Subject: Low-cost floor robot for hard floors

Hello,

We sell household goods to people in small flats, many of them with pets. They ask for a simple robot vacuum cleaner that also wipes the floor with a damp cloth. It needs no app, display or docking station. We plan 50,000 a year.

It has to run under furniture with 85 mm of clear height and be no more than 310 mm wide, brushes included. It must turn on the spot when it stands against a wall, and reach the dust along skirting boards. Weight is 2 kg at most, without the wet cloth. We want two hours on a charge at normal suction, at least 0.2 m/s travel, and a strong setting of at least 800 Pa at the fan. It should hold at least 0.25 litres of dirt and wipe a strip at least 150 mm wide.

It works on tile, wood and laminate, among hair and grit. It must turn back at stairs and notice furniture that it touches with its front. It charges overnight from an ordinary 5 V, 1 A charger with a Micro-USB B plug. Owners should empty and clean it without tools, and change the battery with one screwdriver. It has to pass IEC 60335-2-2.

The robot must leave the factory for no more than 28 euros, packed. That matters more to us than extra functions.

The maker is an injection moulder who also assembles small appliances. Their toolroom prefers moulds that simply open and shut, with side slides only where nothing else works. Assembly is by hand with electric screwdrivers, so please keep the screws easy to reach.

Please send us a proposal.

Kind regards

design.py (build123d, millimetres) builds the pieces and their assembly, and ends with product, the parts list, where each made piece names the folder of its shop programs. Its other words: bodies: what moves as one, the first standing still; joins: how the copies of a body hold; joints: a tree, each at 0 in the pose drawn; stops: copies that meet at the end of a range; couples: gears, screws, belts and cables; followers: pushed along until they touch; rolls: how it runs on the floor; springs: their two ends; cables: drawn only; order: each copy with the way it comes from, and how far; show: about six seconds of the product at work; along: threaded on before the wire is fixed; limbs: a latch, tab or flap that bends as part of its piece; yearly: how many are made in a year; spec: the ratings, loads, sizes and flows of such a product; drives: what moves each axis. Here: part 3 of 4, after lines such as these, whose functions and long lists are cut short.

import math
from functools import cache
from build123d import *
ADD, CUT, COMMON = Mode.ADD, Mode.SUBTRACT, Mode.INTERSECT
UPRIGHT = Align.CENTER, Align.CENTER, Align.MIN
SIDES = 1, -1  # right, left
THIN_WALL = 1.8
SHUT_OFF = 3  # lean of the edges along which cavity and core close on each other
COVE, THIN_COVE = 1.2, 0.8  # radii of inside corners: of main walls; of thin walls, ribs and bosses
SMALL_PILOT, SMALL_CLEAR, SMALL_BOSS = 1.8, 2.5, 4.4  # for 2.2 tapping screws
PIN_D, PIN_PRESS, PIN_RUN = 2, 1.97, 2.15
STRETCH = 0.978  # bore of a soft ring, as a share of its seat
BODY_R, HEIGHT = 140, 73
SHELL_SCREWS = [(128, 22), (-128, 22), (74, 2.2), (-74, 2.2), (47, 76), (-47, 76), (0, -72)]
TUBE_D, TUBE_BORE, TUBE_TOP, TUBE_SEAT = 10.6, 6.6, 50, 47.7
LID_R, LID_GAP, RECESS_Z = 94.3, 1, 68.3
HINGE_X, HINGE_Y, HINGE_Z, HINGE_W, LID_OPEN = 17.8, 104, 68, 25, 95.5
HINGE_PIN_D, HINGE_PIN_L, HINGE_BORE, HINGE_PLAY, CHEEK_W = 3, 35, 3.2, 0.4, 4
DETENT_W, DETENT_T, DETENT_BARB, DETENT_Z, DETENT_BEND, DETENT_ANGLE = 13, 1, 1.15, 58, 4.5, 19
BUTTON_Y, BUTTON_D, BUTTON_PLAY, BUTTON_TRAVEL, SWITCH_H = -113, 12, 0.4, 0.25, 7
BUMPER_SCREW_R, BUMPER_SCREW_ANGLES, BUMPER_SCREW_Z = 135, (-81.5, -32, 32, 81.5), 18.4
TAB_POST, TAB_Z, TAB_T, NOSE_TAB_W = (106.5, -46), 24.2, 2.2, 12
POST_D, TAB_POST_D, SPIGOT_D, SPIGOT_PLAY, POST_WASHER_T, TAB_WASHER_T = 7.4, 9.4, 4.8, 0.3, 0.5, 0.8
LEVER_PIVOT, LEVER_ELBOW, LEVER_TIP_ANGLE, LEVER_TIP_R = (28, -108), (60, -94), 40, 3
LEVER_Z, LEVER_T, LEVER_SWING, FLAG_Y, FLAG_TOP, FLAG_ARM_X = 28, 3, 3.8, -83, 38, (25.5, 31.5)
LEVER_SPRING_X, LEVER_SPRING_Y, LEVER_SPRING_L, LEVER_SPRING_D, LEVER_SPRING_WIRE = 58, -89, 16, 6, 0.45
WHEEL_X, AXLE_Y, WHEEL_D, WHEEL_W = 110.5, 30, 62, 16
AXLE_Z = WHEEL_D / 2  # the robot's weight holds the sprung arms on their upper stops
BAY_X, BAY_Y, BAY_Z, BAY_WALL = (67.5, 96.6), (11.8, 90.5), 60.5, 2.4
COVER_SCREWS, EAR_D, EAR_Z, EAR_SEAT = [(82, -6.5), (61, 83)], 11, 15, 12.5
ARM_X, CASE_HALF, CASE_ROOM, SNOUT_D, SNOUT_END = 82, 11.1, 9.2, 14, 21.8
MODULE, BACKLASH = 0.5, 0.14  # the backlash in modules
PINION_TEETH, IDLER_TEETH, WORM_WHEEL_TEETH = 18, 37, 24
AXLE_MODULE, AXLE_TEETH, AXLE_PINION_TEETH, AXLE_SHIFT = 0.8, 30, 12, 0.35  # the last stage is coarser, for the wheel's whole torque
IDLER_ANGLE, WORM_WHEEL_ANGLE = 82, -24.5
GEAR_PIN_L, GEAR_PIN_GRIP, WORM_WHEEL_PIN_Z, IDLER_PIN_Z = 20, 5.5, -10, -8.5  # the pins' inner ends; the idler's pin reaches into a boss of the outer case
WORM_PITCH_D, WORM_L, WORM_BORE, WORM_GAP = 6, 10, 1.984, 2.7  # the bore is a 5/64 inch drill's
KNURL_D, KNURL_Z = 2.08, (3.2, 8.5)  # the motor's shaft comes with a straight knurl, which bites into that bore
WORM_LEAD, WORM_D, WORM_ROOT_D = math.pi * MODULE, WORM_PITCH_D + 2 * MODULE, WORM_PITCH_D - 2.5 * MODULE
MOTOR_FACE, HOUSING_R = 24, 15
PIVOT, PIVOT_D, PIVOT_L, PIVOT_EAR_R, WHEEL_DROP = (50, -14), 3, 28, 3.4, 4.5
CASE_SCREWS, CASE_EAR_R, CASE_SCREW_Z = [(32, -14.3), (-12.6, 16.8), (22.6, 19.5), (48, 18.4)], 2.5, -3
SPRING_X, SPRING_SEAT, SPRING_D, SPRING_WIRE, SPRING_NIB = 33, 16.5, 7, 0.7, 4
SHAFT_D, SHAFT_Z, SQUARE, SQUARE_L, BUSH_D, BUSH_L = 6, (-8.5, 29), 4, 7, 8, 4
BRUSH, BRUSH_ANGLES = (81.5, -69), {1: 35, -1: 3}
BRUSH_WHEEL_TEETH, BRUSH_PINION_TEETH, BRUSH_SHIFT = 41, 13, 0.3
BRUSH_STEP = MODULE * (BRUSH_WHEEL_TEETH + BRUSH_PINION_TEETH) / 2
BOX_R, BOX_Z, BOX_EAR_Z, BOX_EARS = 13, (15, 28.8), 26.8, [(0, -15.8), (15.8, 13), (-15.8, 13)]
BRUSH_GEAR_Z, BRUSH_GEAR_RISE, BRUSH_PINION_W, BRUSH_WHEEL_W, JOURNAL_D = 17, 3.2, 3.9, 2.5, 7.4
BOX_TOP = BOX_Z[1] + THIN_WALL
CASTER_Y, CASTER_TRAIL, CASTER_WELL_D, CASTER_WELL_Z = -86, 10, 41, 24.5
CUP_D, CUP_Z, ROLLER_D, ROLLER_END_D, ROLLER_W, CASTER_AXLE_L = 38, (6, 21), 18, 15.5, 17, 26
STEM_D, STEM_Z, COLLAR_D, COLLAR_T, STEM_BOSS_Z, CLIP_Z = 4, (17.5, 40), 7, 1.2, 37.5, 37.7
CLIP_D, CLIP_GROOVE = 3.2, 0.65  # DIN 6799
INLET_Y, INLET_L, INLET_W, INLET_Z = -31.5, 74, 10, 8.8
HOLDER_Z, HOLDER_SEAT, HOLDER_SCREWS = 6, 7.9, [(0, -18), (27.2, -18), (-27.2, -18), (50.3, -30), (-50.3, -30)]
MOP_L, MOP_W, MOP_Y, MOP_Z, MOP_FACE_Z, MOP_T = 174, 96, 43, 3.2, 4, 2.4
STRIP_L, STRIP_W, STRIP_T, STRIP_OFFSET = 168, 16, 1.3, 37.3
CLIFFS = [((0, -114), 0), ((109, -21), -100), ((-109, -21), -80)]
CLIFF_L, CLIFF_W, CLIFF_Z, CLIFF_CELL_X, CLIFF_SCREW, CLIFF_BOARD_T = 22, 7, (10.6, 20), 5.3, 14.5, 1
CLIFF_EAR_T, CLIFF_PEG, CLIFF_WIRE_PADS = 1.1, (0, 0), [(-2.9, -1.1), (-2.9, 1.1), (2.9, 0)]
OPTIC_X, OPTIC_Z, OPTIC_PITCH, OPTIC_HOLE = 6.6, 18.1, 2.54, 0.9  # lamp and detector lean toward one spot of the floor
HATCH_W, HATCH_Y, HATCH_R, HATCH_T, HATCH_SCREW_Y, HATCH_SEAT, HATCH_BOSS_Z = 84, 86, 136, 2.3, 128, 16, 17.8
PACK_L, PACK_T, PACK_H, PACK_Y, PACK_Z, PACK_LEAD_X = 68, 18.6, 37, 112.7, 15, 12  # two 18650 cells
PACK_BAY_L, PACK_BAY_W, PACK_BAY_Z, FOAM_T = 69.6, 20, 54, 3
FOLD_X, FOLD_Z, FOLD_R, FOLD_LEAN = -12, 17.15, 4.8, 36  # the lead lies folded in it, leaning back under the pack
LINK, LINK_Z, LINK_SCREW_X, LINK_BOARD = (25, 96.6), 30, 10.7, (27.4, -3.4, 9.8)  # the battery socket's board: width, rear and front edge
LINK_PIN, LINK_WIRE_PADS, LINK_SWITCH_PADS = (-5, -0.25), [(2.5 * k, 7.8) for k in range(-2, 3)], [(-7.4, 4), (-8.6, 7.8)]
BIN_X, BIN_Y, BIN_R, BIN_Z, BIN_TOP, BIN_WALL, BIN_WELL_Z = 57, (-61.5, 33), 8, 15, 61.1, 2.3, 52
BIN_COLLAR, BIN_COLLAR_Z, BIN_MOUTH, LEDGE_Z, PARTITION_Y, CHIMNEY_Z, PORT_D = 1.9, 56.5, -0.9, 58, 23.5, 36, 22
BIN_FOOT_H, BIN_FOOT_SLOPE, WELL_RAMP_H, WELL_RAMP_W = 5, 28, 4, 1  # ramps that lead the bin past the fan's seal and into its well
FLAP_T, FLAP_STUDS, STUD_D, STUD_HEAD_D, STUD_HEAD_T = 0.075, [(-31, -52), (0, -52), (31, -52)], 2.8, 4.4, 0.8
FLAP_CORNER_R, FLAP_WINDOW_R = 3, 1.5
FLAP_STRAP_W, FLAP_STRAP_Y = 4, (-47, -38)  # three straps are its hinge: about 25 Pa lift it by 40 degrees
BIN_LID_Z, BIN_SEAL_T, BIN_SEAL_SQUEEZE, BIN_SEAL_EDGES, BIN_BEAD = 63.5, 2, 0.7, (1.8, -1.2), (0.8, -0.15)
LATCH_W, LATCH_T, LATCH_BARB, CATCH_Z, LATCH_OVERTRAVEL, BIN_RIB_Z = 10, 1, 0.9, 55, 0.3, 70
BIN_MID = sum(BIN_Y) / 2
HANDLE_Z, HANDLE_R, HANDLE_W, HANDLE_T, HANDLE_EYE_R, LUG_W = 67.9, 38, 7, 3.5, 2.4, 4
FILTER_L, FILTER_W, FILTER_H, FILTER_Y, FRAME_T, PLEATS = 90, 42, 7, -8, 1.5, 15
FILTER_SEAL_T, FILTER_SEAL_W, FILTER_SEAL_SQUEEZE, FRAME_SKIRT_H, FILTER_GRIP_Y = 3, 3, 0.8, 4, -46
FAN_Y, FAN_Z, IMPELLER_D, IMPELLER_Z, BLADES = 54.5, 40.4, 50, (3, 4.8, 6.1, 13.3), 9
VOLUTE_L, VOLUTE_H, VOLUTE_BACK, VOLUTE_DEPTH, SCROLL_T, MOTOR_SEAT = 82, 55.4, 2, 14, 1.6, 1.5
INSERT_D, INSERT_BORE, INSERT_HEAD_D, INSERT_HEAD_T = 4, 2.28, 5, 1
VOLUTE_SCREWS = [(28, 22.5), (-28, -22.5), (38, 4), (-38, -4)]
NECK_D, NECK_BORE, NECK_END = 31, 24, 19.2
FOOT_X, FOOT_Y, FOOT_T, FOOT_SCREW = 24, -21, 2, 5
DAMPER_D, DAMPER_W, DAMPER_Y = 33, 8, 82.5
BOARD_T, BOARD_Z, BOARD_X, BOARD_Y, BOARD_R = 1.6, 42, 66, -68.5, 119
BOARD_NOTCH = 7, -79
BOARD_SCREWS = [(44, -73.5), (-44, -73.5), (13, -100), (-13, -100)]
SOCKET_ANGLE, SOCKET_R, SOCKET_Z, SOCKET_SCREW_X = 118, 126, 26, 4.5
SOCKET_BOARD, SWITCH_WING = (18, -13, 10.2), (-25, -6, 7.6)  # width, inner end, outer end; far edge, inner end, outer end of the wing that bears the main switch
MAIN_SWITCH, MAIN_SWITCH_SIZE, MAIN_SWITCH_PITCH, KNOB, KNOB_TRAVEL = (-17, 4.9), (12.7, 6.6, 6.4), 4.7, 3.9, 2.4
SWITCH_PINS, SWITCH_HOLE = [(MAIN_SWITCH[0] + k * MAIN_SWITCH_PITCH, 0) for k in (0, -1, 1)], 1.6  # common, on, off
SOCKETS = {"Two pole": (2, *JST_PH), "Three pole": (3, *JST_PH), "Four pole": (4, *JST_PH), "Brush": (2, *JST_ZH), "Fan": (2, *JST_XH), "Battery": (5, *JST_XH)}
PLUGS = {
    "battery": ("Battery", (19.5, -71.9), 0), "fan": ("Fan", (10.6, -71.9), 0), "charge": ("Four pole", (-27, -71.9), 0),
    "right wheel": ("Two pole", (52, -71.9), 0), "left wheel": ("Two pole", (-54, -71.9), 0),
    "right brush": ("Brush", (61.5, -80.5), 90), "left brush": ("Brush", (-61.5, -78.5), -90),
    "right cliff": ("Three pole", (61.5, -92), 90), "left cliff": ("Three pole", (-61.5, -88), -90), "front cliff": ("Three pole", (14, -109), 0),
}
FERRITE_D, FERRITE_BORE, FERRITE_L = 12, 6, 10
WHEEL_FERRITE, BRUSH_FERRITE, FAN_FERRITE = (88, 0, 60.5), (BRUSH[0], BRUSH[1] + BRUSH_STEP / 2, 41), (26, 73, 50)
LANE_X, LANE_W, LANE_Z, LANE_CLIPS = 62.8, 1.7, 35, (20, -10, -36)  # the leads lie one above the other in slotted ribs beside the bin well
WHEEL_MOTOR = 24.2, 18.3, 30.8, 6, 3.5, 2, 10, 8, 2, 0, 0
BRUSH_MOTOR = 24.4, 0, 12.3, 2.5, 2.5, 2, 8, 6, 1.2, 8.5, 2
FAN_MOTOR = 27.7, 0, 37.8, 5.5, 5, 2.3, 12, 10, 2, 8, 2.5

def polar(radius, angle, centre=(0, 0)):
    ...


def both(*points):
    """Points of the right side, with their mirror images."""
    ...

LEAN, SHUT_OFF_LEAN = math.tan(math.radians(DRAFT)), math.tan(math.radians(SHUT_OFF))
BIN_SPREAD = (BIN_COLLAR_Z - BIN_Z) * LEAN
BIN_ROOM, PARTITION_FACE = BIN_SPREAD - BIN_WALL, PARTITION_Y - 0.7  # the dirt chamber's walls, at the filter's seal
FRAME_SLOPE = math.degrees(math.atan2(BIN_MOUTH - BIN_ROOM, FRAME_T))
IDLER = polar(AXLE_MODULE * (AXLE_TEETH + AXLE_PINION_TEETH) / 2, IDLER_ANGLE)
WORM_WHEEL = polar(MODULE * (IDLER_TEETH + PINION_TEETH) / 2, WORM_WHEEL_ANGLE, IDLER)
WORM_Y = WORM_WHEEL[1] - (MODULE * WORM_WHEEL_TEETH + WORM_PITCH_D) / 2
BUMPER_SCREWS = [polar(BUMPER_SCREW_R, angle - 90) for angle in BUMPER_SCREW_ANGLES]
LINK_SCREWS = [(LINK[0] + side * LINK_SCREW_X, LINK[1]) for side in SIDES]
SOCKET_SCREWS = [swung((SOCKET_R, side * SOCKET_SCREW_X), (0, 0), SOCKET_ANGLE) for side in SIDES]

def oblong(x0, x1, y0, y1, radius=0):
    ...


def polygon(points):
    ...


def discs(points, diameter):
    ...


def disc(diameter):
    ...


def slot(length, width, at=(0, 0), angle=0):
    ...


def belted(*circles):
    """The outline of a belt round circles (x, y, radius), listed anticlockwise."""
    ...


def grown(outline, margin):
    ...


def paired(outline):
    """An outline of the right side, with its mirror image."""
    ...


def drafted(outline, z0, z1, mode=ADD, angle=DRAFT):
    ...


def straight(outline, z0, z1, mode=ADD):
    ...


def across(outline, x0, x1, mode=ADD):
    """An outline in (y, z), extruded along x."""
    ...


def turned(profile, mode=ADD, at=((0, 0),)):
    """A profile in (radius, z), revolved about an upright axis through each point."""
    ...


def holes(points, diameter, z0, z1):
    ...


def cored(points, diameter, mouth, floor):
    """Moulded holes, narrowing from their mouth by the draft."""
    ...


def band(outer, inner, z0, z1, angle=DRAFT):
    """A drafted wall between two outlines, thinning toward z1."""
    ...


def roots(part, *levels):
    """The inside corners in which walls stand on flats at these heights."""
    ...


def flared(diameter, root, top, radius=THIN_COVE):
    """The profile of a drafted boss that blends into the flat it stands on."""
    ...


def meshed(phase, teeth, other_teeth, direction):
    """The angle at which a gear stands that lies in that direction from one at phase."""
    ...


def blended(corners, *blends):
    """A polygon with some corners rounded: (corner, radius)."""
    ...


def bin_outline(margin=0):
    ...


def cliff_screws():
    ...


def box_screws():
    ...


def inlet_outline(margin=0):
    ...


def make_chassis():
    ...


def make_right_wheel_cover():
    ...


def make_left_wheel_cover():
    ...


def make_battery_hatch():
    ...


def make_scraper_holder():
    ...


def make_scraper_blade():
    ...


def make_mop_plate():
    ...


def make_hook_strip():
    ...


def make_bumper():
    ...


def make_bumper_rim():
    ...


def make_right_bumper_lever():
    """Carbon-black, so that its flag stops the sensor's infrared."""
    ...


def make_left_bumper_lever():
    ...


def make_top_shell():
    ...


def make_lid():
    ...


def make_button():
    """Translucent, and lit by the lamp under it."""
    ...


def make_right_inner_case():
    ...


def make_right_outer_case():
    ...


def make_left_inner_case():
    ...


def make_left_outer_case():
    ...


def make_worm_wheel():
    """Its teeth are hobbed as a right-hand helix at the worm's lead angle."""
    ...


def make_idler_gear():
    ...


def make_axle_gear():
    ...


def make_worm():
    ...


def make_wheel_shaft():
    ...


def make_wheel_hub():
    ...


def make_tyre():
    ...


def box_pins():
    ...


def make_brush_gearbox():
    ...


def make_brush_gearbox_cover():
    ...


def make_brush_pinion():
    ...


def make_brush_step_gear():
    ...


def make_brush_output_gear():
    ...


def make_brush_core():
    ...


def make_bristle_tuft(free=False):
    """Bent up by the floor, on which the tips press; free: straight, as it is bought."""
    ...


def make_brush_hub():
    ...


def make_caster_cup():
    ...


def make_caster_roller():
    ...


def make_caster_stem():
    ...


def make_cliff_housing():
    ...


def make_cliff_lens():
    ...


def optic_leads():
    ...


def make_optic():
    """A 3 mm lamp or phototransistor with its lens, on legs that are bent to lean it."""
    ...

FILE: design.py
def bin_blank():
    """The bin as moulded, before its studs are staked over the flap."""
    foot, knee, seat = BIN_Z + BIN_FOOT_H, BIN_Z + BIN_FOOT_H + 0.6, LEDGE_Z + FRAME_T
    with BuildPart(mode=Mode.PRIVATE) as partition:
        drafted(oblong(-BIN_X - 1, BIN_X + 1, PARTITION_Y - 1.1, PARTITION_Y + 1.1), BIN_Z + 1, LEDGE_Z, angle=0.55)
        across(polygon([(PARTITION_FACE - 0.3, LEDGE_Z - 1), (PARTITION_FACE + 0.5, LEDGE_Z), (PARTITION_FACE - 0.3, LEDGE_Z)]), -BIN_X - 1, BIN_X + 1, CUT)
    with BuildPart(mode=Mode.PRIVATE) as room:
        drafted(bin_outline(BIN_ROOM), LEDGE_Z, knee)
        drafted(bin_outline(BIN_ROOM - (LEDGE_Z - knee) * LEAN), knee, BIN_Z + BIN_WALL, angle=BIN_FOOT_SLOPE)
        fillet(room.edges().group_by(Axis.Z)[0], COVE)
        add(partition.part, mode=CUT)
        fillet(room.edges().filter_by(lambda edge: all(abs((edge @ u).Y - PARTITION_Y) < 1.2 for u in (0, 1)) and edge.center().Z < LEDGE_Z - 1.1), COVE)
        drafted(bin_outline(BIN_MOUTH), seat, LEDGE_Z, angle=FRAME_SLOPE)  # it leads the filter's seal in, and seats its frame
        drafted(bin_outline(BIN_MOUTH + (BIN_TOP - seat) * LEAN), BIN_TOP, seat)
    with BuildPart() as body:
        drafted(bin_outline(BIN_SPREAD), BIN_COLLAR_Z, foot)
        drafted(bin_outline(BIN_FOOT_H * LEAN), foot, BIN_Z, angle=BIN_FOOT_SLOPE)
        drafted(bin_outline(BIN_COLLAR), BIN_TOP, BIN_COLLAR_Z)
        pad = BIN_X + BIN_COLLAR - (BIN_TOP - BIN_COLLAR_Z) * LEAN
        drafted(paired(oblong(BIN_X - 1, pad, BIN_MID - LATCH_W / 2 - 1, BIN_MID + LATCH_W / 2 + 1)), BIN_COLLAR_Z, CATCH_Z)
        add(room.part, mode=CUT)
        add(band(*map(bin_outline, BIN_BEAD), BIN_TOP, BIN_LID_Z - BIN_SEAL_T + BIN_SEAL_SQUEEZE, 4))  # only this bead presses into the lid's seal
        drafted(inlet_outline(), BIN_Z + 0.5, INLET_Z)
        drafted(inlet_outline(), BIN_Z + 0.5, CHIMNEY_Z)
        drafted(discs(FLAP_STUDS, STUD_HEAD_D), BIN_Z + 1, CHIMNEY_Z)
        fillet(roots(body.part, BIN_Z, BIN_Z + BIN_WALL), THIN_COVE)
        drafted(inlet_outline(-1.2), INLET_Z, CHIMNEY_Z, CUT)
        straight(discs(FLAP_STUDS, STUD_D), CHIMNEY_Z, CHIMNEY_Z + FLAP_T + STUD_HEAD_T * (STUD_HEAD_D / STUD_D) ** 2)
        with Locations(Location((0, BIN_Y[1], FAN_Z), (90, 0, 0))):
            Cylinder(PORT_D / 2, 6, mode=CUT)
    return body.part


def make_bin():
    seat = CHIMNEY_Z + FLAP_T
    with BuildPart() as body:
        add(bin_blank())
        holes(FLAP_STUDS, STUD_HEAD_D, seat, seat + 4)
        straight(discs(FLAP_STUDS, STUD_HEAD_D), seat, seat + STUD_HEAD_T)
    return body.part


def flap_outline():
    return oblong(-INLET_L / 2, INLET_L / 2, FLAP_STUDS[0][1] - 5, INLET_Y + INLET_W / 2, FLAP_CORNER_R)


def flap_windows():
    return paired(oblong(FLAP_STRAP_W / 2, INLET_L / 2 - FLAP_STRAP_W, *FLAP_STRAP_Y, FLAP_WINDOW_R))


def make_inlet_flap():
    with BuildPart() as flap:
        straight(flap_outline(), 0, FLAP_T)
        straight(flap_windows(), 0, FLAP_T, CUT)
        holes(FLAP_STUDS, STUD_D + 0.2, 0, FLAP_T)
    return flap.part


def chamber_corners(margin):
    """The dirt chamber's plan at the filter's seal, as (x, y, radius)."""
    x, front, rear, radius = BIN_X + BIN_ROOM + margin, BIN_Y[0] - BIN_ROOM - margin, PARTITION_FACE + margin, BIN_R + BIN_ROOM + margin
    cove = max(COVE + margin, 0.5)
    return [[-x, front, radius], [x, front, radius], [x, rear, cove], [-x, rear, cove]]


def chamber_outline(margin):
    corners = chamber_corners(margin)
    return blended([(x, y) for x, y, _ in corners], *[((x, y), radius) for x, y, radius in corners])


def make_filter_seal():
    """A foam ring round the frame's skirt, squeezed against the four walls of the dirt chamber."""
    with BuildPart() as seal:
        straight(chamber_outline(FILTER_SEAL_SQUEEZE), 0, FILTER_SEAL_T)
        straight(chamber_outline(FILTER_SEAL_SQUEEZE - FILTER_SEAL_W), 0, FILTER_SEAL_T, CUT)
    return seal.part


def make_filter_frame():
    top, low = LEDGE_Z + FRAME_T, LEDGE_Z - FILTER_H
    pocket = lambda margin: oblong(-FILTER_L / 2 - margin, FILTER_L / 2 + margin, FILTER_Y - FILTER_W / 2 - margin, FILTER_Y + FILTER_W / 2 + margin)
    with BuildPart() as frame:
        drafted(bin_outline(BIN_MOUTH), top, LEDGE_Z, angle=FRAME_SLOPE)
        straight(oblong(-BIN_X + 11, BIN_X - 11, PARTITION_Y + 1, BIN_Y[1] + 2), LEDGE_Z, top, CUT)
        # The skirt backs the seal and keys the frame: turned end for end it stands on the partition, and the lid won't latch
        skirt = FILTER_SEAL_SQUEEZE - FILTER_SEAL_W
        add(band(chamber_outline(skirt), chamber_outline(skirt - 1.3), LEDGE_Z, LEDGE_Z - FRAME_SKIRT_H))
        # Finger and thumb lift it by the web between two wells
        drafted(oblong(-19, 19, FILTER_GRIP_Y - 8, FILTER_GRIP_Y + 8, 4.5), LEDGE_Z, low)
        drafted(paired(oblong(0.75, 17.5, FILTER_GRIP_Y - 6.5, FILTER_GRIP_Y + 6.5, 3)), top, low + FRAME_T, CUT)
        drafted(pocket(1.6), LEDGE_Z, low)
        fillet(roots(frame.part, LEDGE_Z, low + FRAME_T), THIN_COVE)
        drafted(pocket(0.15), top, low + FRAME_T, CUT)
        with BuildSketch() as windows:
            with Locations((0, FILTER_Y)):
                with GridLocations(FILTER_L / 3 - 0.5, FILTER_W / 2 - 0.5, 3, 2):
                    Rectangle(FILTER_L / 3 - 3, FILTER_W / 2 - 3)
        straight(windows.sketch, low, top, CUT)
    return frame.part


def make_filter_pack():
    pitch, paper = FILTER_L / PLEATS, 0.5
    zigzag = [(-FILTER_L / 2 + k * pitch / 2, k % 2 * (FILTER_H - paper)) for k in range(2 * PLEATS + 1)]
    with BuildPart() as pack:
        extrude(Plane.XZ * polygon([*zigzag, *[(x, z + paper) for x, z in zigzag[::-1]]]), FILTER_W / 2 - 0.5, both=True)
        straight(Sketch([oblong(-FILTER_L / 2, FILTER_L / 2, y - 0.3, y + 0.3).face() for y in (0.3 - FILTER_W / 2, FILTER_W / 2 - 0.3)]), 0, FILTER_H)
    return pack.part


def latch_windows(into_hook=0):
    edge = BIN_X + BIN_COLLAR + 0.3
    return paired(oblong(edge - LATCH_BARB - 0.5, edge + 0.1 + into_hook, BIN_MID - LATCH_W / 2, BIN_MID + LATCH_W / 2))


def make_bin_lid():
    top, edge = BIN_LID_Z + THIN_WALL, BIN_X + BIN_COLLAR + 0.3
    latch = [(edge + 0.1, BIN_LID_Z), (edge + LATCH_T + 0.15, BIN_LID_Z), (edge + LATCH_T - 0.05, CATCH_Z - 2.4), (edge, CATCH_Z - 2.4),
        (edge - LATCH_BARB, CATCH_Z - 0.5), (edge - LATCH_BARB, CATCH_Z), (edge, CATCH_Z)]
    with BuildPart() as lid:
        straight(bin_outline(BIN_COLLAR), BIN_LID_Z, top)
        straight(paired(oblong(BIN_X, edge + LATCH_T + 0.5, BIN_MID - LATCH_W / 2 - 3, BIN_MID + LATCH_W / 2 + 3)), BIN_LID_Z, top)
        straight(latch_windows(), BIN_LID_Z, top, CUT)
        # The lip locates the lid in the bin's mouth and keeps the filter down; with the ribs above it stiffens the lid against its seal
        add(band(bin_outline(BIN_SEAL_EDGES[1]), bin_outline(BIN_SEAL_EDGES[1] - 1.3), BIN_LID_Z, LEDGE_Z + FRAME_T + LATCH_OVERTRAVEL))
        add(band(bin_outline(0.6), bin_outline(-0.8), top, BIN_RIB_Z))
        drafted(oblong(-BIN_X - 2, BIN_X + 2, BIN_MID - 3, BIN_MID + 3), BIN_RIB_Z, top, CUT)  # the way in of the handle's pins
        rib_x = HANDLE_R + 0.25 + LUG_W / 2
        drafted(paired(oblong(rib_x - 0.7, rib_x + 0.7, *BIN_Y)), top, BIN_RIB_Z)
        for side in SIDES:
            with BuildPart(mode=Mode.PRIVATE) as hook:
                extrude(Plane.XZ.offset(-BIN_MID) * polygon([(side * x, z) for x, z in latch]), LATCH_W, both=True)
                drafted(oblong(-70, 70, BIN_MID - LATCH_W / 2, BIN_MID + LATCH_W / 2), BIN_LID_Z, CATCH_Z - 3, COMMON, SHUT_OFF)
            add(hook.part)
            cheeks = sorted(side * (HANDLE_R + u) for u in (0.25, 0.25 + LUG_W))
            with BuildPart(mode=Mode.PRIVATE) as lug:
                across(belted((BIN_MID, HANDLE_Z, HANDLE_EYE_R), (BIN_MID - 2.6, top - 0.6, 0.3), (BIN_MID + 2.6, top - 0.6, 0.3)), *cheeks)
                drafted(oblong(*cheeks, BIN_MID - 5, BIN_MID + 5), top - 1, HEIGHT, COMMON)
            add(lug.part)
        across(discs([(BIN_MID, HANDLE_Z)], PIN_PRESS), -BIN_X, BIN_X, CUT)
    return lid.part


def make_bin_seal():
    with BuildPart() as seal:
        straight(bin_outline(BIN_SEAL_EDGES[0]), 0, BIN_SEAL_T)
        straight(bin_outline(BIN_SEAL_EDGES[1]), 0, BIN_SEAL_T, CUT)
    return seal.part


def make_bin_handle():
    under = BIN_LID_Z + THIN_WALL - HANDLE_Z
    with BuildPart() as handle:
        with BuildSketch() as bow:
            Circle(HANDLE_R)
            Circle(HANDLE_R - HANDLE_W, mode=CUT)
            add(oblong(-HANDLE_R, HANDLE_R, -HANDLE_R, 0), mode=COMMON)
        straight(bow.sketch, -HANDLE_T / 2, HANDLE_T / 2)
        for side in SIDES:
            across(disc(2 * HANDLE_EYE_R), *sorted(side * x for x in (HANDLE_R - HANDLE_W - 0.2, HANDLE_R)))
        for way in SIDES:
            drafted(discs([(0, HANDLE_W / 2 - HANDLE_R)], 3), 0, way * under)  # it lies on these, either way
        across(disc(PIN_RUN), -HANDLE_R, HANDLE_R, CUT)
    return handle.part


# Fan


def scroll_wall():
    """One of two scrolls, from its tongue round to its outlet."""
    gap, edge = IMPELLER_D / 2 + 1, VOLUTE_H / 2
    inner = [(0, SCROLL_T - edge), polar(30, -140), polar(34, 165)]
    outer = [(0, -edge), polar(30 + SCROLL_T, -140), polar(34 + SCROLL_T, 165)]
    with BuildSketch(mode=Mode.PRIVATE) as wall:
        with BuildLine():
            ThreePointArc(*inner)
            Line(inner[2], outer[2])
            ThreePointArc(*outer)
            Polyline(outer[0], (VOLUTE_L / 2 - 8, -edge), (VOLUTE_L / 2 - 8, SCROLL_T - edge), (14, SCROLL_T - edge), polar(gap, -70))
            RadiusArc(polar(gap, -70), inner[0], gap)
        make_face()
    return wall.sketch


def volute_plate():
    return oblong(-VOLUTE_L / 2, VOLUTE_L / 2, -VOLUTE_H / 2 - 0.05, VOLUTE_H / 2 + 0.05, 6)


def make_volute():
    with BuildPart() as volute:
        straight(grown(volute_plate(), 2 * THIN_COVE), 0, VOLUTE_BACK)
        for angle in (0, 180):
            drafted(scroll_wall().rotate(Axis.Z, angle), VOLUTE_BACK, VOLUTE_DEPTH)
        fillet(roots(volute.part, VOLUTE_BACK), THIN_COVE)
        turned(flared(SMALL_BOSS + 0.3, VOLUTE_BACK, VOLUTE_DEPTH), at=VOLUTE_SCREWS)
        drafted(volute_plate(), 0, VOLUTE_DEPTH, COMMON)
        cored(VOLUTE_SCREWS, SMALL_PILOT, VOLUTE_DEPTH, VOLUTE_DEPTH - 9)
        holes([(0, 0)], FAN_MOTOR[7] + 0.1, 0, VOLUTE_BACK)
        holes(both((FAN_MOTOR[9], 0)), 2.8, 0, VOLUTE_BACK)
        straight(slot(2 * FAN_MOTOR[9] + 5.6, 5.6), MOTOR_SEAT, VOLUTE_BACK, CUT)
        drafted(paired(oblong(FOOT_X - 5, FOOT_X + 5, FOOT_Y - 0.05, FOOT_Y + FOOT_T + 0.05)), 0, -FOOT_SCREW - 3.5)
        drafted(paired(oblong(FOOT_X - SMALL_CLEAR / 2, FOOT_X + SMALL_CLEAR / 2, FOOT_Y - 1, FOOT_Y + 3)), -FOOT_SCREW - 3.5, 1.4 - FOOT_SCREW, CUT)
    return volute.part


def make_volute_cover():
    top = VOLUTE_DEPTH + THIN_WALL
    with BuildPart() as cover:
        straight(volute_plate(), VOLUTE_DEPTH, top)
        drafted(disc(NECK_D), top, NECK_END)
        drafted(disc(NECK_BORE), NECK_END, top, CUT)
        with BuildSketch() as grille:
            Circle(PORT_D / 2)
            with GridLocations(5.4, 0, 3, 1):
                Rectangle(1.2, PORT_D + 2, mode=CUT)
        straight(grille.sketch, VOLUTE_DEPTH, top, CUT)
        holes(VOLUTE_SCREWS, SMALL_CLEAR, VOLUTE_DEPTH, top)
        # Two collars locate it on the volute's bosses
        turned([(2.3, VOLUTE_DEPTH), (3.4, VOLUTE_DEPTH), (3.37, VOLUTE_DEPTH - 1.8), (2.6, VOLUTE_DEPTH - 1.8), (2.33, VOLUTE_DEPTH - 1.2)], at=VOLUTE_SCREWS[:2])
    return cover.part


def insert_profile(bore):
    low, high = IMPELLER_Z[0], FAN_MOTOR[6]
    return [(bore / 2, low), (INSERT_D / 2, low), (INSERT_D / 2, high - INSERT_HEAD_T), (INSERT_HEAD_D / 2, high - INSERT_HEAD_T), (INSERT_HEAD_D / 2, high),
        (bore / 2, high)]


def make_impeller_insert():
    """Its knurl drives the impeller, and its head holds it against the suction."""
    with BuildPart() as insert:
        turned(insert_profile(INSERT_BORE))
    return insert.part


def make_impeller():
    hub, back, front, top = IMPELLER_Z
    rim = IMPELLER_D / 2 - 0.1
    with BuildPart() as impeller:
        turned([(0, hub), (4.2, hub), (4.3, back), (IMPELLER_D / 2, back), (IMPELLER_D / 2, front), (7, front), (4.3, front + 1.4), (4.2, FAN_MOTOR[6]),
            (0, FAN_MOTOR[6])])
        with BuildSketch() as blade:  # swept back from a clockwise turn
            with BuildLine():
                ThreePointArc(polar(10, 0), polar(17.5, 26), polar(rim, 40))
                Line(polar(rim, 40), polar(rim, 43.2))
                ThreePointArc(polar(rim, 43.2), polar(17.5, 31), polar(10, 11))
                Line(polar(10, 11), polar(10, 0))
            make_face()
        drafted(Sketch([blade.sketch.rotate(Axis.Z, 360 * k / BLADES).face() for k in range(BLADES)]), front, top)
        turned(insert_profile(0), CUT)
    return impeller.part


def ring(outside, bore, thickness):
    with BuildPart() as part:
        Cylinder(outside / 2, thickness, align=UPRIGHT)
        if bore:
            holes([(0, 0)], bore, 0, thickness)
    return part.part


def make_motor_damper():
    return ring(DAMPER_D, STRETCH * FAN_MOTOR[0], DAMPER_W)


def make_fan_seal():
    return ring(NECK_D, PORT_D + 1, FOAM_T)


def make_motor_filter():
    return ring(NECK_BORE - 0.1, 0, FOAM_T)


def make_battery_pad():
    with BuildPart() as pad:
        Box(PACK_L / 2, PACK_T - 4, FOAM_T, align=UPRIGHT)
    return pad.part


# Boards, bare


def make_main_board():
    with BuildPart() as board:
        with BuildSketch() as outline:
            Circle(BOARD_R)
            add(oblong(-BOARD_X, BOARD_X, -BOARD_R - 1, BOARD_Y), mode=COMMON)
            add(slot(40, 2 * BOARD_NOTCH[0], (0, BOARD_NOTCH[1] + 20), 90), mode=CUT)
        straight(outline.sketch, 0, BOARD_T)
        holes(BOARD_SCREWS, SMALL_CLEAR, 0, BOARD_T)
    return board.part


def make_socket_board():
    width, inner, outer = SOCKET_BOARD
    with BuildPart() as board:
        end, rear, front = SWITCH_WING
        notches = (-width / 2, front), (-width / 2, rear)
        straight(blended([(-width / 2, inner), (width / 2, inner), (width / 2, outer), (-width / 2, outer), notches[0], (end, front), (end, rear), notches[1]],
            *[(corner, 1) for corner in notches]), 0, BOARD_T)
        holes(both((SOCKET_SCREW_X, 0)), SMALL_CLEAR, 0, BOARD_T)
        holes(SWITCH_PINS, SWITCH_HOLE, 0, BOARD_T)
    return board.part


def make_battery_board():
    width, rear, front = LINK_BOARD
    with BuildPart() as board:
        straight(oblong(-width / 2, width / 2, rear, front), 0, BOARD_T)
        holes(both((LINK_SCREW_X, 0)), SMALL_CLEAR, 0, BOARD_T)
    return board.part


def make_cliff_board():
    with BuildPart() as board:
        straight(oblong(-CLIFF_L / 2, CLIFF_SCREW + 3.5, -CLIFF_W / 2, CLIFF_W / 2), 0, CLIFF_BOARD_T)
        holes([(CLIFF_SCREW, 0)], SMALL_CLEAR, 0, CLIFF_BOARD_T)
        holes([CLIFF_PEG], 1.6, 0, CLIFF_BOARD_T)
        holes(both(*optic_leads()), OPTIC_HOLE, 0, CLIFF_BOARD_T)
    return board.part


# Springs and bought parts


def make_wheel_spring():
    return ring(SPRING_D, SPRING_D - 2 * SPRING_WIRE, BAY_Z - AXLE_Z - SPRING_SEAT)


def make_lever_spring():
    return ring(LEVER_SPRING_D, LEVER_SPRING_D - 2 * LEVER_SPRING_WIRE, LEVER_SPRING_L)


def make_motor(sizes):
    diameter, flats, length, cap, tabs, shaft, _, boss, boss_h, screw, thread = sizes
    with BuildPart() as motor:
        for inset, z0, z1 in ((0, cap - length, 0), (1, -length, cap - length)):
            with BuildSketch() as can:
                Circle((diameter - inset) / 2)
                if flats:
                    Rectangle(diameter + 1, flats - inset, mode=COMMON)
            straight(can.sketch, z0, z1)
            if not inset:
                fillet(motor.faces().sort_by(Axis.Z)[-1].edges(), 0.9)
        straight(disc(boss), -length - tabs / 2, boss_h)
        holes([(0, 0)], shaft + 0.04, -boss_h - 1, boss_h)
        straight(paired(oblong(0.33 * diameter - 0.2, 0.33 * diameter + 0.2, -diameter / 20, diameter / 20)), -length - tabs, -length)
        if screw:
            holes(both((screw, 0)), thread, -3, 0)
    return motor.part


def make_motor_shaft(sizes, knurled=False):
    with BuildPart() as shaft:
        straight(disc(sizes[5]), -sizes[8] - 0.9, sizes[6])
        chamfer(shaft.edges().group_by(Axis.Z)[-1], 0.2)
        if knurled:  # drawn at its crests
            straight(disc(KNURL_D), *KNURL_Z)
    return shaft.part


def make_battery():
    with BuildPart() as pack:
        across(slot(PACK_H, PACK_T, (0, PACK_H / 2), 90), -PACK_L / 2, PACK_L / 2)
        chamfer(pack.faces().filter_by(Axis.X).edges(), 0.8)
    return pack.part


def make_switch_body():
    with BuildPart() as body:
        Box(6, 6, 3.5, align=UPRIGHT)
        holes([(0, 0)], 3.6, 2, 3.5)
    return body.part


def make_switch_plunger():
    with BuildPart() as plunger:
        straight(disc(3.5), 2 + BUTTON_TRAVEL, SWITCH_H)
    return plunger.part


def make_main_switch():
    length, depth, height = MAIN_SWITCH_SIZE
    with BuildPart() as body:
        Box(length, depth, height, align=UPRIGHT)
        straight(oblong(-(KNOB + KNOB_TRAVEL) / 2, (KNOB + KNOB_TRAVEL) / 2, 0, depth), (height - KNOB) / 2 - 0.05, (height + KNOB) / 2 + 0.05, CUT)
    return body.part


def make_switch_knob():
    _, depth, height = MAIN_SWITCH_SIZE
    with BuildPart() as knob:
        straight(oblong(-KNOB / 2, KNOB / 2, 0.05, depth / 2 + KNOB), (height - KNOB) / 2, (height + KNOB) / 2)
    return knob.part


def make_slot_sensor():
    with BuildPart() as sensor:
        Box(6.4, 13.5, 10.5, align=UPRIGHT)
        straight(oblong(-4, 4, -2.5, 2.5), 3, 10.5, CUT)
    return sensor.part


def make_ferrite():
    with BuildPart() as ferrite:
        Cylinder(FERRITE_D / 2, FERRITE_L)
        Hole(FERRITE_BORE / 2)
        chamfer(ferrite.edges().filter_by(GeomType.CIRCLE), 0.4)
    return ferrite.part


def plug_outline(kind, wall):
    poles, pitch, end, behind, before = SOCKETS[kind][:5]
    return oblong(wall - end, (poles - 1) * pitch + end - wall, wall - behind, before - wall)


def plug_key(kind):
    poles, pitch, _, _, before = SOCKETS[kind][:5]
    middle = (poles - 1) * pitch / 2
    return oblong(middle - 0.5, middle + 0.5, before - 1, before)


def make_socket(kind):
    with BuildPart() as socket:
        straight(plug_outline(kind, 0), 0, SOCKETS[kind][5])
        straight(plug_outline(kind, 0.5), 1.2, SOCKETS[kind][6], CUT)
        straight(plug_key(kind), 2.5, SOCKETS[kind][6], CUT)
    return socket.part


def make_plug(kind):
    with BuildPart() as plug:
        straight(plug_outline(kind, 0.485), 1.2, SOCKETS[kind][6])
        straight(plug_key(kind), 2.5, SOCKETS[kind][6])
    return plug.part


def make_screw(diameter, length, head, height, point):
    """Pan head with a cross recess."""
    with BuildPart() as screw:
        turned([(0, -length), (0.1 * diameter if point > 1 else 0.38 * diameter, -length), (diameter / 2, point - length), (diameter / 2, 0), (head / 2, 0),
            (head / 2, 0.5 * height), (0.33 * head, height), (0, height)])
        for angle in (0, 90):
            drafted(oblong(-0.27 * head, 0.27 * head, -0.08 * head, 0.08 * head).rotate(Axis.Z, angle), height, 0.4 * height, CUT, 10)
    return screw.part


def make_pin(diameter, length):
    with BuildPart() as pin:
        Cylinder(diameter / 2, length, align=UPRIGHT)
        chamfer(pin.edges().filter_by(GeomType.CIRCLE), diameter / 10)
    return pin.part


def make_bush():
    with BuildPart() as bush:
        add(ring(BUSH_D, SHAFT_D, BUSH_L))
        chamfer(bush.edges().filter_by(GeomType.CIRCLE), 0.3)
    return bush.part


def make_e_clip():
    with BuildPart() as clip:
        add(ring(7, CLIP_D, 0.6))
        straight(polygon([(0, -1.2), (4, -1.6), (4, 1.6), (0, 1.2)]), 0, 0.6, CUT)
    return clip.part


# Places

FLIP = Location((0, 0, 0), (180, 0, 0))
FAN = Location((0, FAN_Y, FAN_Z), (90, 0, 0))
SOCKET = Location((*polar(SOCKET_R, SOCKET_ANGLE), SOCKET_Z), SOCKET_ANGLE - 90)
LINK_FACE = Location((*LINK, LINK_Z)) * FLIP  # the battery socket hangs under its board
DETENT = Location(polar(LID_R, DETENT_ANGLE - 90), DETENT_ANGLE)
SWITCH = SOCKET * Location((*MAIN_SWITCH, BOARD_T))
BOARD_TOP = BOARD_Z + BOARD_T
IDLER_PHASE = meshed(0, AXLE_TEETH, AXLE_PINION_TEETH, IDLER_ANGLE)
WORM_WHEEL_PHASE = meshed(IDLER_PHASE, IDLER_TEETH, PINION_TEETH, WORM_WHEEL_ANGLE)
FERRITES = [*[(side * x, y, z) for x, y, z in (WHEEL_FERRITE, BRUSH_FERRITE) for side in SIDES], FAN_FERRITE]


def at(point, z, angle=0):
    return Location((*point, z), angle)


def along_x(x, y, z):
    return Location((x, y, z), (0, 90, 0))


def arm(side):
    return Location(Plane((side * ARM_X, AXLE_Y, AXLE_Z), x_dir=(0, 1, 0), z_dir=(1, 0, 0)))


def in_arm(side, point=(0, 0), z=0, phase=0):
    """A place in a wheel arm, with Z outward."""
    return arm(side) * at(point, 0, phase) * (Location() if side > 0 else FLIP) * Location((0, 0, z))


def wheel_motor(side):
    return arm(side) * Location(Plane((MOTOR_FACE, WORM_Y, 0), x_dir=(0, 1, 0), z_dir=(-1, 0, 0)))


def worm_place(side):
    """The worm on its shaft, turned so that its groove takes the worm wheel's lowest tooth."""
    pitch = 360 / WORM_WHEEL_TEETH
    tooth = WORM_WHEEL[0] + math.radians((WORM_WHEEL_PHASE + 90 + pitch / 2) % pitch - pitch / 2) * MODULE * WORM_WHEEL_TEETH / 2
    return wheel_motor(side) * at((0, 0), WORM_GAP, -360 * (MOTOR_FACE - WORM_GAP - tooth) / WORM_LEAD)


def in_box(side, station=0, z=0):
    """A shaft of a brush drive, from the brush (0) to the motor (3), turned into mesh."""
    phase = BRUSH_ANGLES[side]
    for _ in range(station):
        phase = meshed(phase, BRUSH_WHEEL_TEETH, BRUSH_PINION_TEETH, 90)
    return at((side * BRUSH[0], BRUSH[1] + station * BRUSH_STEP), z, phase)


def box(side):
    return at((side * BRUSH[0], BRUSH[1]), 0)


def brush_motor(side):
    return box(side) * at((0, 3 * BRUSH_STEP), BOX_TOP) * FLIP


def plug_places(kind):
    places = [at(point, BOARD_TOP, angle) for own, point, angle in PLUGS.values() if own == kind]
    return [*places, LINK_FACE * at(LINK_PIN, 0)] if kind == "Battery" else places


if __name__ == "__main__":
    cliffs = [at(point, 0, angle) for point, angle in CLIFFS]
    short_screw, long_screw = make_screw(2.2, 6.5, 4.2, 1.83, 1.76), make_screw(2.2, 9.5, 4.2, 1.83, 1.76)
    large_screw, optic = make_screw(2.9, 9.5, 5.5, 2.41, 2.32), make_optic()
    worm, worm_wheel, idler, axle_gear, wheel_shaft = make_worm(), make_worm_wheel(), make_idler_gear(), make_axle_gear(), make_wheel_shaft()
    wheel_hub, tyre, wheel_spring, bush, long_pin = make_wheel_hub(), make_tyre(), make_wheel_spring(), make_bush(), make_pin(PIN_D, GEAR_PIN_L)
    gearbox, gearbox_cover, pinion, step_gear = make_brush_gearbox(), make_brush_gearbox_cover(), make_brush_pinion(), make_brush_step_gear()
    output_gear, core, brush_hub, tuft = make_brush_output_gear(), make_brush_core(), make_brush_hub(), make_bristle_tuft()
    cliff_housing, lens, cliff_board, strip = make_cliff_housing(), make_cliff_lens(), make_cliff_board(), make_hook_strip()
    tab_top, lever_top = TAB_Z + TAB_T + SPIGOT_PLAY, LEVER_Z + LEVER_T + SPIGOT_PLAY
    post_heads = [(point, z) for post, z in ((TAB_POST, tab_top + TAB_WASHER_T), (LEVER_PIVOT, lever_top + POST_WASHER_T)) for point in both(post)]
    assembly = Compound(children=[
        Location() * make_chassis(),  # Chassis-1
        Location() * make_top_shell(),  # Top shell-1
        *[at(point, TUBE_SEAT) * FLIP * large_screw for point in SHELL_SCREWS],  # Shell screw
        Location() * make_lid(),  # Lid-1
        *[along_x(side * HINGE_X - HINGE_PIN_L / 2, HINGE_Y, HINGE_Z) * make_pin(HINGE_PIN_D, HINGE_PIN_L) for side in SIDES],  # Lid pin
        at((0, BUTTON_Y), 0) * make_button(),  # Button-1
        Location() * make_bumper(),  # Bumper-1
        Location() * make_bumper_rim(),  # Bumper rim-1
        *[at(point, BUMPER_SCREW_Z) * FLIP * short_screw for point in BUMPER_SCREWS],  # Bumper screw
        Location() * make_right_bumper_lever(),  # Right bumper lever-1
        Location() * make_left_bumper_lever(),  # Left bumper lever-1
        *[Location((side * LEVER_SPRING_X, LEVER_SPRING_Y, LEVER_Z + LEVER_T / 2), (-90, 0, 0)) * make_lever_spring() for side in SIDES],  # Lever spring
        *[at(point, tab_top) * ring(9, 3.2, TAB_WASHER_T) for point in both(TAB_POST)],  # Tab washer
        *[at(point, lever_top) * ring(7, 3.2, POST_WASHER_T) for point in both(LEVER_PIVOT)],  # Post washer
        *[at(point, z) * short_screw for point, z in post_heads],  # Post screw
        Location() * make_right_wheel_cover(),  # Right wheel cover-1
        Location() * make_left_wheel_cover(),  # Left wheel cover-1
        *[at(point, EAR_SEAT) * FLIP * large_screw for point in both(*COVER_SCREWS)],  # Cover screw
        *[in_arm(side, PIVOT, -PIVOT_L / 2) * make_pin(PIVOT_D, PIVOT_L) for side in SIDES],  # Pivot pin
        arm(1) * make_right_inner_case(),  # Right inner case-1
        arm(1) * make_right_outer_case(),  # Right outer case-1
        arm(-1) * make_left_inner_case(),  # Left inner case-1
        arm(-1) * make_left_outer_case(),  # Left outer case-1
        *[in_arm(side, point, CASE_SCREW_Z) * FLIP * long_screw for side in SIDES for point in CASE_SCREWS],  # Case screw
        *[in_arm(side, point, z) * long_pin for side in SIDES for point, z in ((WORM_WHEEL, WORM_WHEEL_PIN_Z), (IDLER, IDLER_PIN_Z))],  # Gear pin
        *[wheel_motor(side) * make_motor(WHEEL_MOTOR) for side in SIDES],  # Wheel motor
        *[wheel_motor(side) * make_motor_shaft(WHEEL_MOTOR, knurled=True) for side in SIDES],  # Wheel motor shaft
        *[worm_place(side) * worm for side in SIDES],  # Worm
        *[in_arm(side, WORM_WHEEL, 0, WORM_WHEEL_PHASE) * worm_wheel for side in SIDES],  # Worm wheel
        *[in_arm(side, IDLER, 0, IDLER_PHASE) * idler for side in SIDES],  # Idler gear
        *[in_arm(side) * axle_gear for side in SIDES],  # Axle gear
        *[in_arm(side) * wheel_shaft for side in SIDES],  # Wheel shaft
        *[in_arm(side, z=SNOUT_END - BUSH_L) * bush for side in SIDES],  # Bush
        *[in_arm(side, z=WHEEL_X - ARM_X) * wheel_hub for side in SIDES],  # Wheel hub
        *[in_arm(side, z=WHEEL_X - ARM_X) * tyre for side in SIDES],  # Tyre
        *[in_arm(side, z=SHAFT_Z[1] + 2) * make_screw(2.5, 8, 5, 2.1, 0.3) for side in SIDES],  # Wheel screw
        *[at((side * ARM_X, AXLE_Y + SPRING_X), AXLE_Z + SPRING_SEAT) * wheel_spring for side in SIDES],  # Wheel spring
        *[box(side) * gearbox for side in SIDES],  # Brush gearbox
        *[box(side) * gearbox_cover for side in SIDES],  # Brush gearbox cover
        *[at(point, BOX_TOP) * long_screw for point in box_screws()],  # Gearbox screw

        *[box(side) * at(point, BOX_Z[0] + 0.85) * make_pin(PIN_D, 14) for side in SIDES for point in box_pins()],  # Brush gear pin
        *[brush_motor(side) * make_motor(BRUSH_MOTOR) for side in SIDES],  # Brush motor
        *[brush_motor(side) * make_motor_shaft(BRUSH_MOTOR) for side in SIDES],  # Brush motor shaft
        *[brush_motor(side) * at(point, THIN_WALL) * make_screw(2, 4, 4, 1.6, 0.24) for side in SIDES for point in both((BRUSH_MOTOR[9], 0))],  # Brush motor screw
        *[in_box(side, 3, BOX_TOP - BRUSH_MOTOR[6] + 0.4) * pinion for side in SIDES],  # Brush pinion
        *[in_box(side, k + 1, BRUSH_GEAR_Z + k * BRUSH_GEAR_RISE) * step_gear for side in SIDES for k in (0, 1)],  # Brush step gear
        *[in_box(side) * output_gear for side in SIDES],  # Brush output gear
        *[in_box(side) * core for side in SIDES],  # Brush core
        *[in_box(side) * brush_hub for side in SIDES],  # Brush hub
        *[in_box(side) * at((0, 0), 0, 120 * k) * tuft for side in SIDES for k in range(3)],  # Bristle tuft
        at((0, CASTER_Y), 0) * make_caster_cup(),  # Caster cup-1
        at((0, CASTER_Y), 0) * make_caster_stem(),  # Caster stem-1
        at((0, CASTER_Y), CLIP_Z + 0.02) * make_e_clip(),  # Caster clip-1
        along_x(0, CASTER_Y + CASTER_TRAIL, ROLLER_D / 2) * make_caster_roller(),  # Caster roller-1
        along_x(-CASTER_AXLE_L / 2, CASTER_Y + CASTER_TRAIL, ROLLER_D / 2) * make_pin(PIN_D, CASTER_AXLE_L),  # Caster axle-1
        *[place * cliff_housing for place in cliffs],  # Cliff housing
        *[place * at((side * CLIFF_CELL_X, 0), CLIFF_Z[0] + 1) * lens for place in cliffs for side in SIDES],  # Cliff lens
        *[place * at((0, 0), CLIFF_Z[1] + CLIFF_BOARD_T) * FLIP * cliff_board for place in cliffs],  # Cliff board
        *[place * at((0, 0), 0, 180) * optic for place in cliffs],  # Cliff lamp
        *[place * optic for place in cliffs],  # Cliff detector
        *[at(point, CLIFF_Z[1] + CLIFF_BOARD_T) * short_screw for point in cliff_screws()],  # Cliff screw
        Location() * make_scraper_holder(),  # Scraper holder-1
        Location() * make_scraper_blade(),  # Scraper blade-1
        *[at(point, HOLDER_SEAT) * FLIP * short_screw for point in HOLDER_SCREWS],  # Scraper screw
        Location() * make_mop_plate(),  # Mop plate-1
        *[at((0, MOP_Y + side * STRIP_OFFSET), MOP_FACE_Z - STRIP_T) * strip for side in SIDES],  # Hook strip
        Location() * make_battery_hatch(),  # Battery hatch-1
        at((0, HATCH_SCREW_Y), HATCH_SEAT) * FLIP * large_screw,  # Hatch screw-1
        at((0, PACK_Y), PACK_Z) * make_battery(),  # Battery-1
        at((0, PACK_Y), PACK_BAY_Z - FOAM_T) * make_battery_pad(),  # Battery pad-1
        Location() * make_bin(),  # Bin-1
        at((0, 0), CHIMNEY_Z) * make_inlet_flap(),  # Inlet flap-1
        Location() * make_filter_frame(),  # Filter frame-1
        at((0, 0), LEDGE_Z - FILTER_SEAL_T) * make_filter_seal(),  # Filter seal-1
        at((0, FILTER_Y), LEDGE_Z - FILTER_H + FRAME_T) * make_filter_pack(),  # Filter pack-1
        Location() * make_bin_lid(),  # Bin lid-1
        at((0, 0), BIN_LID_Z - BIN_SEAL_T) * make_bin_seal(),  # Bin seal-1
        at((0, BIN_MID), HANDLE_Z) * make_bin_handle(),  # Bin handle-1
        *[along_x(side * (HANDLE_R - 0.75) - 5, BIN_MID, HANDLE_Z) * make_pin(PIN_D, 10) for side in SIDES],  # Handle pin
        FAN * make_volute(),  # Volute-1
        FAN * make_volute_cover(),  # Volute cover-1
        *[FAN * at(point, VOLUTE_DEPTH + THIN_WALL) * short_screw for point in VOLUTE_SCREWS],  # Volute screw
        FAN * make_motor(FAN_MOTOR),  # Fan motor-1
        FAN * make_motor_shaft(FAN_MOTOR),  # Fan motor shaft-1
        *[FAN * at(point, MOTOR_SEAT) * make_screw(2.5, 4, 5, 2.1, 0.3) for point in both((FAN_MOTOR[9], 0))],  # Fan motor screw
        FAN * make_impeller_insert(),  # Impeller insert-1
        FAN * make_impeller(),  # Impeller-1
        FAN * at((0, 0), FAN_Y - DAMPER_Y - DAMPER_W / 2) * make_motor_damper(),  # Motor damper-1
        FAN * at((0, 0), VOLUTE_DEPTH + THIN_WALL) * make_motor_filter(),  # Motor filter-1
        FAN * at((0, 0), NECK_END) * make_fan_seal(),  # Fan seal-1
        *[at(point, FAN_Z + FOOT_Y + FOOT_T) * short_screw for point in both((FOOT_X, FAN_Y + FOOT_SCREW))],  # Fan screw
        at((0, 0), BOARD_Z) * make_main_board(),  # Main board-1
        *[at(point, BOARD_TOP) * short_screw for point in BOARD_SCREWS],  # Board screw
        at((0, BUTTON_Y), BOARD_TOP) * make_switch_body(),  # Start switch-1
        at((0, BUTTON_Y), BOARD_TOP) * make_switch_plunger(),  # Switch plunger-1
        *[at(point, BOARD_Z) * FLIP * make_slot_sensor() for point in both((LEVER_PIVOT[0], FLAG_Y))],  # Bumper sensor
        *[place * make_socket("Two pole") for place in plug_places("Two pole")],  # Two pole socket
        *[place * make_plug("Two pole") for place in plug_places("Two pole")],  # Two pole plug
        *[place * make_socket("Three pole") for place in plug_places("Three pole")],  # Three pole socket
        *[place * make_plug("Three pole") for place in plug_places("Three pole")],  # Three pole plug
        *[place * make_socket("Four pole") for place in plug_places("Four pole")],  # Four pole socket
        *[place * make_plug("Four pole") for place in plug_places("Four pole")],  # Four pole plug
        *[place * make_socket("Brush") for place in plug_places("Brush")],  # Brush socket
        *[place * make_plug("Brush") for place in plug_places("Brush")],  # Brush plug
        *[place * make_socket("Fan") for place in plug_places("Fan")],  # Fan socket
        *[place * make_plug("Fan") for place in plug_places("Fan")],  # Fan plug
        *[place * make_socket("Battery") for place in plug_places("Battery")],  # Battery socket
        *[place * make_plug("Battery") for place in plug_places("Battery")],  # Battery plug
        *[Location(point, (90, 0, 0)) * make_ferrite() for point in FERRITES],  # Ferrite ring
        LINK_FACE * at((0, 0), -BOARD_T) * make_battery_board(),  # Battery board-1
        *[at(point, LINK_Z + BOARD_T) * short_screw for point in LINK_SCREWS],  # Battery board screw
        SOCKET * make_socket_board(),  # Socket board-1
        SWITCH * make_main_switch(),  # Main switch-1
        SWITCH * at((-KNOB_TRAVEL / 2, 0), 0) * make_switch_knob(),  # Switch knob-1
        *[at(point, SOCKET_Z + BOARD_T) * short_screw for point in SOCKET_SCREWS],  # Socket screw
    ])


# The product

X, Y, Z = [1, 0, 0], [0, 1, 0], [0, 0, 1]
UP, DOWN, FORWARD = Z, [0, 0, -1], [0, -1, 0]
HANDS = [("right", 1, 1), ("left", -1, 2)]  # name, side, number of its copies
BLACK, WHITE, IVORY = "#1d1d1f plastic", "#e6e6e6 plastic", "#efe9d8 plastic"


def copies(name, first, last):
    return [f"{name}-{k}" for k in range(first, last + 1)]


def share(name, count, number):
    """The copies that belong to one of several like units."""
    return copies(name, (number - 1) * count + 1, number * count)


def connectors(half):
    """The sockets or plugs on the main board."""
    return [copy for kind in SOCKETS for copy in copies(f"{kind} {half}", 1, sum(own == kind for own, _, _ in PLUGS.values()))]


def made(name, material, finish, **more):
    return {name: {"folder": name.lower().replace(" ", "_"), "material": material, "finish": finish, **more}}


def bought(name, what, **more):
    return {name: {"bought": what, **more}}


def motor_pieces(name, what, sizes, grams):
    threads = [{"male": False, "d": sizes[10], "pitch": {2: 0.4, 2.5: 0.45}[sizes[10]], "from": [x, 0, 0], "to": [x, 0, -3]} for x in (-sizes[9], sizes[9]) if x]
    return bought(name, what, material="steel", finish="zinc steel", grams=grams, threads=threads) | bought(f"{name} shaft", what, material="steel", finish="steel",
        grams=0.3)


def put(names, way=None, travel=40, **more):
    return {"put": [names] if isinstance(names, str) else names, **({"from": way, "travel": travel} if way else {}), **more}


def group(name, *steps):
    return {"group": name, "steps": list(steps)}


def hinge(name, on, place, axis, **more):
    return {"name": name, "type": "hinge", "on": on, "moves": name, "at": list(place), "axis": axis, **more}


def spot(place, x=0, y=0, z=0):
    return [round(v, 2) for v in (place * Location((x, y, z))).position]


def wire(diameter, colour, points, way_out, way_in, body="frame"):
    path = [Vector(point) for point in points]
    ways = [Vector(way_out), *(((b - a).normalized() + (c - b).normalized()).normalized() for a, b, c in zip(path, path[1:], path[2:])), Vector(way_in)]
    return {"d": diameter, "finish": f"{colour} plastic", "through": [[body if k == 0 else "frame", list(p), list(w)] for k, (p, w) in enumerate(zip(path, ways))]}


def pole_of(place, kind, pole):
    return spot(place, pole * SOCKETS[kind][1], -0.5, SOCKETS[kind][6])


def lead(diameter, colour, start, way_out, points, plug, pole, body="frame"):
    """A wire from a terminal, along points, down into a pole of a plug on the main board."""
    kind, place, angle = PLUGS[plug]
    return wire(diameter, colour, [start, *points, pole_of(at(place, BOARD_TOP, angle), kind, pole)], way_out, DOWN, body)


def threaded(ferrite, pole):
    """Where a wire enters and leaves a ferrite ring."""
    x, y, z = ferrite
    return [(x + 2 * pole - 1, y + way * (FERRITE_L / 2 + 1), z) for way in SIDES]


def lane(side, level):
    """Along the slotted ribs beside the bin well, so many wires up from their floor."""
    return [(side * LANE_X, y, LANE_Z + (level + 0.6) * LANE_W) for y in (BIN_Y[1] + 6, *LANE_CLIPS, LANE_CLIPS[-1] - 8)]


def fold(y):
    """Where a wire of the battery's lead turns back, from its upper run at y to its lower run."""
    plane = Location((FOLD_X, y + FOLD_R * math.sin(math.radians(FOLD_LEAN)), FOLD_Z), (90 + FOLD_LEAN, 0, 0))
    return [spot(plane, *point) for point in ((3, FOLD_R), *(polar(FOLD_R, angle) for angle in range(90, 271, 45)), (3, -FOLD_R))]
